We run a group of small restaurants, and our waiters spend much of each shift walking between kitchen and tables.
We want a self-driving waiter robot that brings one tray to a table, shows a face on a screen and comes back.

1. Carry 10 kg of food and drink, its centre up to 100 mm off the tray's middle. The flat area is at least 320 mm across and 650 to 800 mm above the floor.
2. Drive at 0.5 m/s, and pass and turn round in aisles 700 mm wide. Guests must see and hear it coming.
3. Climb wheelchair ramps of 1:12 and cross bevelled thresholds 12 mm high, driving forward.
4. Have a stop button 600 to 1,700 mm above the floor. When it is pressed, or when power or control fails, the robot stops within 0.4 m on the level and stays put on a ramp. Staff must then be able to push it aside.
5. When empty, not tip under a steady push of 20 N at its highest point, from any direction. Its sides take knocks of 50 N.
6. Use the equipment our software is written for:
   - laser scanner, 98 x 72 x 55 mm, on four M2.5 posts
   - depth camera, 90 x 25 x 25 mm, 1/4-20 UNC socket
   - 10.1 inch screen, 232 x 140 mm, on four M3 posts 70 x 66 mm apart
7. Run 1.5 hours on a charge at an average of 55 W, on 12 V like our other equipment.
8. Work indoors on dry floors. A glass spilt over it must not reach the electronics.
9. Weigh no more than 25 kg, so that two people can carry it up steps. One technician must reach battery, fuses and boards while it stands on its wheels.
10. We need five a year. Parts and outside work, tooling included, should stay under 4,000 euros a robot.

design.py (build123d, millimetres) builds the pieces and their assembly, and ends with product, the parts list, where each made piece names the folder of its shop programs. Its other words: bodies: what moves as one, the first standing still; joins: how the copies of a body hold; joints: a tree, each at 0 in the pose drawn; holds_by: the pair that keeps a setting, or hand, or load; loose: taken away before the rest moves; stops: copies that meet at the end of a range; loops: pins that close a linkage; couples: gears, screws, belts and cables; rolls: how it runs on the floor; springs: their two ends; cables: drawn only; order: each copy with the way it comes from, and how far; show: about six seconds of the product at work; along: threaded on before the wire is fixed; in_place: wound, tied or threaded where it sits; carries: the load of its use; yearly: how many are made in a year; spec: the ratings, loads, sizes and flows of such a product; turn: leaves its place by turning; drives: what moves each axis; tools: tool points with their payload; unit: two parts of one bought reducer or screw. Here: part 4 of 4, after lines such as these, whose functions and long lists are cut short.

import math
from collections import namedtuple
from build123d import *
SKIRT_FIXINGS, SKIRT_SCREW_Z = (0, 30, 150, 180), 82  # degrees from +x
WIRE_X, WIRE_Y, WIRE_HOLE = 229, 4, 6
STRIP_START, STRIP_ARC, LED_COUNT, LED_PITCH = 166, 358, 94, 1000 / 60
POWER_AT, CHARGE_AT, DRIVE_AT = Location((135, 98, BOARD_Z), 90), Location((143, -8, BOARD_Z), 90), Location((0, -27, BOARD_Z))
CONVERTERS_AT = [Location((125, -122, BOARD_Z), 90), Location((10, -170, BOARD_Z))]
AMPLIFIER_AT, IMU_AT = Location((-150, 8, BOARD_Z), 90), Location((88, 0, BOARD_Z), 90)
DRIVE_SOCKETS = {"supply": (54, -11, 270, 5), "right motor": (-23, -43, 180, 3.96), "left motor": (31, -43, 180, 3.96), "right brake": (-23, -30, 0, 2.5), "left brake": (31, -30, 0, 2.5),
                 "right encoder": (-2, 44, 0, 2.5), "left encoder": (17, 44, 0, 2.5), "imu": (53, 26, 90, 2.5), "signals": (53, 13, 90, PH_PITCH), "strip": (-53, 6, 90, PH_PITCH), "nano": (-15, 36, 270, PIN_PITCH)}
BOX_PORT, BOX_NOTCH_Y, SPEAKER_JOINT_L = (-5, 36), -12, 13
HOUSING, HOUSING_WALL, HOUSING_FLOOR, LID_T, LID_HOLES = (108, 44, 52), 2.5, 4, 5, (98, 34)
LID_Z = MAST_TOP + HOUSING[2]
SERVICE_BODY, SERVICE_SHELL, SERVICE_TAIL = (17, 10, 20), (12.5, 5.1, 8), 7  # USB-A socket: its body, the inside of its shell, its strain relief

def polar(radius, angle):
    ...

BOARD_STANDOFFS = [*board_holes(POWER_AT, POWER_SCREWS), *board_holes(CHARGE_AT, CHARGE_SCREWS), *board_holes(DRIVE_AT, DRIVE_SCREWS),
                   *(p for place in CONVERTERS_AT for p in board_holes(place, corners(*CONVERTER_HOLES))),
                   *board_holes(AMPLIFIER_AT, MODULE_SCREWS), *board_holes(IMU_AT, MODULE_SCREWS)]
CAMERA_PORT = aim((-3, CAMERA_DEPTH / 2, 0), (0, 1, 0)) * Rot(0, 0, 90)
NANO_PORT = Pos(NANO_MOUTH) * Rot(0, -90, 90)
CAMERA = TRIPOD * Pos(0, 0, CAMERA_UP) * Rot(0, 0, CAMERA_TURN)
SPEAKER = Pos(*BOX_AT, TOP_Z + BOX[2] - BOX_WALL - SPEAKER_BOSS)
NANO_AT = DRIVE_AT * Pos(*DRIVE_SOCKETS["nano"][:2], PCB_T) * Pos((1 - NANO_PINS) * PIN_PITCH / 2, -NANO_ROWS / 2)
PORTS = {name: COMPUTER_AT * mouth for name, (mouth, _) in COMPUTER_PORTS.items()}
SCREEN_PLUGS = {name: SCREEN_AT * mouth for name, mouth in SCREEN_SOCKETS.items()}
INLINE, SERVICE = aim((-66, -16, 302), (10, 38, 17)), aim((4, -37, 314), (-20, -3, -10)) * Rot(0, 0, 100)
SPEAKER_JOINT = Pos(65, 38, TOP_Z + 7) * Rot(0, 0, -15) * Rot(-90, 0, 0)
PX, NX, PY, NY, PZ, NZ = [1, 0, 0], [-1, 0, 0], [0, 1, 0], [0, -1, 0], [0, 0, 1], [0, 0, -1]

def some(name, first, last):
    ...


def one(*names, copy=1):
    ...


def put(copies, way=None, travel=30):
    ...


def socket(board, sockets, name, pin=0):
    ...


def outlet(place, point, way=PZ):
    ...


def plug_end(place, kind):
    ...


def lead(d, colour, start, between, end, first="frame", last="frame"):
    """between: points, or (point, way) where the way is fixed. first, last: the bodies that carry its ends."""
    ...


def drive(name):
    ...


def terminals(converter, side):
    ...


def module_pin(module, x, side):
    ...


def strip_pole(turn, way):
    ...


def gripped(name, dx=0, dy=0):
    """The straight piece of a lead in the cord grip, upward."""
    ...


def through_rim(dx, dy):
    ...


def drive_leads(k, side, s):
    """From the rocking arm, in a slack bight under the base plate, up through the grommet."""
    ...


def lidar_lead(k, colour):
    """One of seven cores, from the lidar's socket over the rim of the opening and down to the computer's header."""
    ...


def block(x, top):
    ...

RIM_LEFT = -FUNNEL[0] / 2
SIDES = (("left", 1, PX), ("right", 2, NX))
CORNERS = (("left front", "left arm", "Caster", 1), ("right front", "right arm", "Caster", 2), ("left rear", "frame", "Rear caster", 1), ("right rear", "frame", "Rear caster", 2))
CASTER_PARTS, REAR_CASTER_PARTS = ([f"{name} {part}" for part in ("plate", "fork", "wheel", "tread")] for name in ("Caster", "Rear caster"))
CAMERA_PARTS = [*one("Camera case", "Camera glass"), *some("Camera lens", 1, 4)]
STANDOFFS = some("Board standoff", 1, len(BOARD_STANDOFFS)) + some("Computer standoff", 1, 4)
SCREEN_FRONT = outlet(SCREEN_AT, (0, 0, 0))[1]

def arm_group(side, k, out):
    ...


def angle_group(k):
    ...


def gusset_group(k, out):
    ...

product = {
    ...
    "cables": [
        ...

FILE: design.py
        lead(4, "black", terminals(CONVERTERS_AT[0], -1)[0], [(112, -180, 152), (66, -182, 168), (0, -172, 172), (-34, -160, 168), (-50, -153.3, 150)], plug_end(PORTS["power"], "USB-C")),
        lead(2.5, "black", terminals(CONVERTERS_AT[0], -1)[1], [(116, -176, 158), (86, -150, 178), (74, -60, 186), (30, -12, 186), (-80, 10, 184), (-132, 12, 168)], module_pin(AMPLIFIER_AT, 4, -1)),
        lead(2.5, "black", plug_end(PORTS["audio"], "jack"), [(-68, -104, 150), (-70, -70, 164), (-92, -14, 170), (-132, 3, 164)], module_pin(AMPLIFIER_AT, -4, -1)),
        *drive_leads(0, "left", 1), *drive_leads(1, "right", -1),
        lead(3, "grey", socket(DRIVE_AT, DRIVE_SOCKETS, "imu", 1.5), [(55, 2, 160), (66, 1, 170), (77, 0, 161)], module_pin(IMU_AT, 0, 1)),
        lead(3.5, "blue", plug_end(PORTS["drive"], "USB-A"), [(-114, -12, 143)], plug_end(NANO_AT * NANO_PORT, "Mini-B")),

        # To the top, through the lidar's opening. Each lead rises over the funnel's rim and sags inside it, so that what runs down it drips off there.
        lead(7, "black", plug_end(PORTS["video"], "micro HDMI"),
             [(-63, -142, 145), (-55, -150, 158), (-59, -159, 184), (-60, -152, 202), (-56, -136, 211), (-34, -104, 202), (-13, -70, 211), *gripped("video"),
              ((-15, -62, 263), (-1, 0, 1)), ((-32, -62, 270), NX),
              (-52, -59, 270), (-76, -47, 268), (-125, -19, 272), (-158, 0, 279), (-173, 24, 282), (-163, 50, 277), (-131, 68, 268), (-99, 73, 272), (-77, 85, 288), (-67, 107, 314)],
             plug_end(SCREEN_PLUGS["video"], "HDMI")),
        lead(4.5, "red", terminals(CONVERTERS_AT[0], -1)[0], [(134, -178, 158), (128, -160, 192), (84, -116, 208), (-RIM_LEFT, -96, 208), (24, -78, 196), (5, -66, 205), *gripped("power"),
                                                              ((-6, -65, 260), (-1, -0.4, 1)), (-26, -73, 266), (-48, -71, 270), (-64, -56, 278), (-69, -40, 288)], outlet(INLINE, (0, 0, 0), NZ)),
        lead(4.5, "black", outlet(INLINE, (0, 0, 42)), [(-57, 56, 319), (-59, 90, 314), (-56, 110, 317.5), (-43, 127, 334)], plug_end(SCREEN_PLUGS["power"], "USB-C")),
        lead(3.5, "black", plug_end(PORTS["touch"], "USB-A"),
             [(-100, -40, 164), (-80, -44, 200), (RIM_LEFT, -46, 207), (-20, -49, 196), (12, -57, 199), *gripped("touch"),
              (25, -68, 262), (32, -79, 277), (25, -78, 294), (6, -56, 293), (-22, -8, 280), (-36, 29, 270), (-30, 64, 264), (0, 80, 267), (36, 77, 286), (54, 85, 307), (53, 107, 316)],
             plug_end(SCREEN_PLUGS["touch"], "USB-C")),
        lead(4, "black", plug_end(PORTS["camera"], "USB-A"),
             [(-118, -36, 168), (-88, -37, 203), (RIM_LEFT, -41, 207.5), (-20, -44, 196), (7, -53, 203), *gripped("camera"),
              (16, -52, 272), (30, -34, 295), (45, -14, 300), (51, 10, 300), (49, 37, 304), (27, 50, 304), (2, 52, 307), (-8, 50, 330), (-4, 48, 358)],
             plug_end(CAMERA * CAMERA_PORT, "USB-C"), last="camera"),
        lead(5, "black", plug_end(PORTS["service"], "USB-A"),
             [(-98, -36, 147), (-84, -36, 172), (-73, -48, 200), (RIM_LEFT, -53, 208), (-22, -55, 197), (0, -60, 204), *gripped("service"),
              (-1, -60, 267), (-28, -70, 278), (-56, -85, 277), (-79, -75, 277), (-78, -52, 279), (-54, -43, 286)], outlet(SERVICE, (0, 0, SERVICE_BODY[2] + SERVICE_TAIL))),
        *[lidar_lead(k, colour) for k, colour in enumerate(("red", "red", "black", "yellow", "orange", "white", "brown"))],
        *[lead(1.5, "yellow", module_pin(AMPLIFIER_AT, 2 * side, 1), [(-150, 2 + side, 186), (-60, -14 + side, 208), (-10 + side, -28, 206), (10 + side, -42, 194), (23 + side, -56, 201), *gripped("speaker", 0.75 * side),
                                                                      (31 + side, -71, 256), (37 + side, -85, 270), (41 + side, -74, 289), (39 + side, -54, 296)],
               block(5 * side, True)) for side in (1, -1)],
        lead(1.5, "red", block(-5, False), [(35, -10, 271), (56, 8, 266), (60, 24, 266)], outlet(SPEAKER_JOINT, (-1.2, 0, 0), NZ)),
        lead(1.5, "orange", block(5, False), [(39, -20, 266), (36, 8, 276), (49, 26, 280), (73, 23, 272), (85, -7, 263), (79, -35, 262), (68, -28, 262), (61, -6, 264), (62, 22, 265)], outlet(SPEAKER_JOINT, (1.2, 0, 0), NZ)),
        *[lead(1.5, colour, outlet(SPEAKER_JOINT, (-1.2 * side, 0, SPEAKER_JOINT_L)), [(83 - side, 74, 263 + side), (95 - side, 99, 265 + side), (110, 124, 263 + side), (112, 141, 262.5 + side), (104, 148, 262.5 + side), (80, 160 - 2 * side, 279)],
               outlet(SPEAKER, (25, -4 * side, -7), PX)) for colour, side in (("red", 1), ("black", -1))],
        # To the light strip, through the hole at the rim
        *[lead(1.8, colour, start, [(-44, y - 178, 150), (-90, y - 184, 176), (-170, y - 120, 190), (-205, y - 16, 200), *through_rim(0.7, y - WIRE_Y),
                                    (-WIRE_X - 2, y + 8, 270 + rise), (-237, y + 26, 273 + rise), (-244, y + 52, 270 + rise), (-245, y + 61, 250)], strip_pole(turn, 1))
          for colour, start, y, rise, turn in zip(("red", "white"), terminals(CONVERTERS_AT[1], -1), (WIRE_Y + 1, WIRE_Y - 1), (1, -1), (1.6, 1))],
        lead(1.5, "blue", drive("strip")[0], [(-60, -20, 168), (-110, -18, 198), (-205, 2, 212), *through_rim(-1, 0), (-234, 12, 269), (-240, 29, 271),
                                             (-247, 52, 266), (-246, 61, 248)], strip_pole(0.4, 1)),
    ],
    # Screws in metal go in with medium threadlocker; not those at the skirt, in the brass inserts or in lock nuts.
    "order": [
        put(["Base plate-1"]),
        put(some("Base nut", 7, 8), PZ), put(some("Base nut", 1, 6) + some("Cradle nut", 1, 4) + STANDOFFS, NZ), put(some("Grommet", 1, 2), PZ),
        *[step for k in range(1, 7) for step in angle_group(k)], put(some("Base screw", 1, 6), PZ),
        put(some("Post", 1, 3), PZ), put(some("End screw", 1, 3), NZ),
        put(["Keel-1"], NZ), put(some("Base screw", 7, 8), NZ, 50), put(["Mast-1"], PZ), put(some("Mast foot screw", 1, 2), NZ, 60), put(["Lead bushing-1"], NY),
        *[step for _, k, out in SIDES for step in gusset_group(k, out)], put(some("Mast bolt", 1, 2), NX, 60), put(some("Mast nut", 1, 2), PX), put(some("Gusset screw", 1, 4), NZ, 50),
        put(some("Caster pillar", 1, 8), NZ), put(some("Pillar screw", 1, 8), PZ),
        *[put(one(*REAR_CASTER_PARTS, copy=k), NZ) for k in (1, 2)], put(some("Caster screw", 9, 16), NZ),
        *[step for side in SIDES for step in arm_group(*side)],
        put(["Cradle-1"], PZ), put(some("Cradle screw", 1, 4), PZ),
        {"group": "drive board", "steps": [put(["Drive board-1"]), put(["Microcontroller-1"], PZ)]}, put(["@drive board"], PZ),
        put([*one("Power board", "Charge board", "Computer", "Amplifier", "Inertial sensor"), *some("Converter", 1, 2)], PZ),
        put(some("Board screw", 1, len(BOARD_STANDOFFS)) + some("Computer screw", 1, 4), PZ),
        put(["Mini-B plug-1"], NX, 10), put(["Drip funnel-1"], PZ, 20), put(some("Funnel screw", 1, 2), NZ),
        # The top's leads are laid in the open cord grip on the bench, with both ends free.
        {"group": "lidar", "steps": [put(["Lidar shelf-1"]), put(some("Shelf insert", 1, 2), PZ),
                                     put(one("Lidar base", "Lidar bearing", "Lidar head", "Lidar motor", "Lidar pulley", "Lidar belt"), PZ), put(some("Lidar screw", 1, 4), NZ),
                                     put(["Cord grip-1"], PY), put(some("Grip screw", 1, 2), PY)]},
        {"group": "box", "steps": [put(["Speaker box-1"]), put(some("Box insert", 1, 4), NZ), put(["Speaker membrane-1"], NZ, 55), put(["Speaker-1"], NZ, 55), put(some("Speaker screw", 1, 4), NZ, 55)]},
        {"group": "top", "steps": [put(["Top plate-1"]), put(["@lidar"], NZ, 45), put(some("Shelf screw", 1, 2), PZ), put(["@box"], PZ), put(some("Box screw", 1, 4), NZ),
                                   put(one("Main switch", "Charging jack"), PZ, 35), put([*one("Switch nut", "Jack nut"), "Lead bushing-2"], NZ), put(["Jack cap-1"], PZ)]},
        {"put": ["@top"], "path": [[0, 0, 40], [0, -80, 0]]}, put(some("Top screw", 1, 3) + some("Gusset top screw", 1, 2), PZ),
        # Their lower ends are laid over the funnel's rim, sagging inside it, and plugged in through the drum's open side.
        put(some("USB plug", 1, 4), PY, 10), put(one("USB-C plug", "Micro HDMI plug", "Audio plug"), PX, 12),
        {"group": "screen", "steps": [put(["Screen holder-1"]), put(some("Holder nut", 1, 2), NY, 8),
                                      put(one("Screen frame", "Screen bezel", "Screen panel", "Screen ribbon", "Screen board"), SCREEN_FRONT), put(some("Screen screw", 1, 4), -SCREEN_FRONT),
                                      put(some("USB-C plug", 2, 3) + ["HDMI plug-1"], outlet(SCREEN_PLUGS["video"], (0, 0, 0))[1], 12)]},
        put(["@screen"], NY, 110), put(["Holder strap-1"], PY), put(some("Holder screw", 1, 2), PY),
        put(some("Foot tape", 1, 3) + ["Connector block-1"], PZ),
        put([*one("Tripod", "Tripod ball", "Tripod knob"), *some("Tripod foot", 1, 3)], PZ), put(CAMERA_PARTS, PZ), put(["USB-C plug-4"], outlet(CAMERA * CAMERA_PORT, (0, 0, 0))[1], 10),
        put(one("Inline connector", "Speaker connector"), PZ), put(one("Service socket", "Service shell"), NY), put(["Service cap-1"], outlet(SERVICE, (0, 0, 0), NZ)[1], 15),
        put(["Left tray arm-1"], PX), put(["Right tray arm-1"], NX), put(some("Mast bolt", 3, 5), NX, 60), put(some("Mast nut", 3, 5), PX),
        {"group": "tray", "steps": [put(["Tray-1"]), put(some("Tray stud", 1, 4), PZ)]}, put(["@tray"], PZ), put(some("Tray nut", 1, 4), NZ), put(["Tray mat-1"], PZ),
        put(["Stop housing-1"], PZ), put(some("End screw", 4, 5), PZ, 70),
        {"group": "stop", "steps": [put(["Stop lid-1"]), put(one("Stop button", "Stop button cap"), PZ, 40), put(["Stop button nut-1"], NZ, 40),
                                    put(one("Go button", "Release button"), PZ), put(some("Button nut", 1, 2), NZ)]},
        put(["@stop"], PZ, 40), put(some("Lid screw", 1, 4), PZ),
        # With four screws out and the strip unplugged, the skirt lifts off the standing robot; fuses, plugs and boards then lie open, and the battery slides out with its boots on.
        {"group": "battery", "steps": [put(["Battery-1"]), put(some("Terminal boot", 1, 2), PX), put(["Release pack-1"], PZ)]},
        {"put": ["@battery"], "path": [[0, 0, 10], [-110, 0, 0], [0, 230, 0]]}, {"put": ["Battery strap-1"], "in_place": "threaded"},
        {"group": "skirt", "steps": [put(["Skirt-1"]), put(["Seam strip-1"], NY), {"put": one("Light strip sleeve", "LED tape"), "in_place": "wound"},
                                     put(["Strip terminal-1"], (*polar(1, STRIP_START - 1), 0))]},
        put(["@skirt"], PZ, LID_Z),
        *[put([f"{name}-{k + 1}"], (*polar(1, a), 0)) for k, a in enumerate(SKIRT_FIXINGS) for name in ("Skirt washer", "Skirt screw")],
    ],
    "show": [
        {"light": True, "seconds": 0.4},
        {"move": {"lidar head": 360, "ball head.turn": 30}, "seconds": 0.8},
        {"move": {"roll": 700, "lidar head": 1440, "ball head.turn": 0}, "seconds": 2.2},
        {"move": {"lidar head": 1800, "ball head.tilt": 20, **{f"{corner} swivel": 180 for corner, *_ in CORNERS}}, "seconds": 1},
        {"move": {"roll": 0, "lidar head": 2880, "ball head.tilt": 0}, "seconds": 2.2},
    ],
    "spec": {
        "grams": 17000,
        "size": [None, None, LID_Z + LID_T + 23], "volts": 12, "watts": 55, "run_hours": 1.5,
        "mates": [["Camera case-1", "1/4-20"]],
    },
}
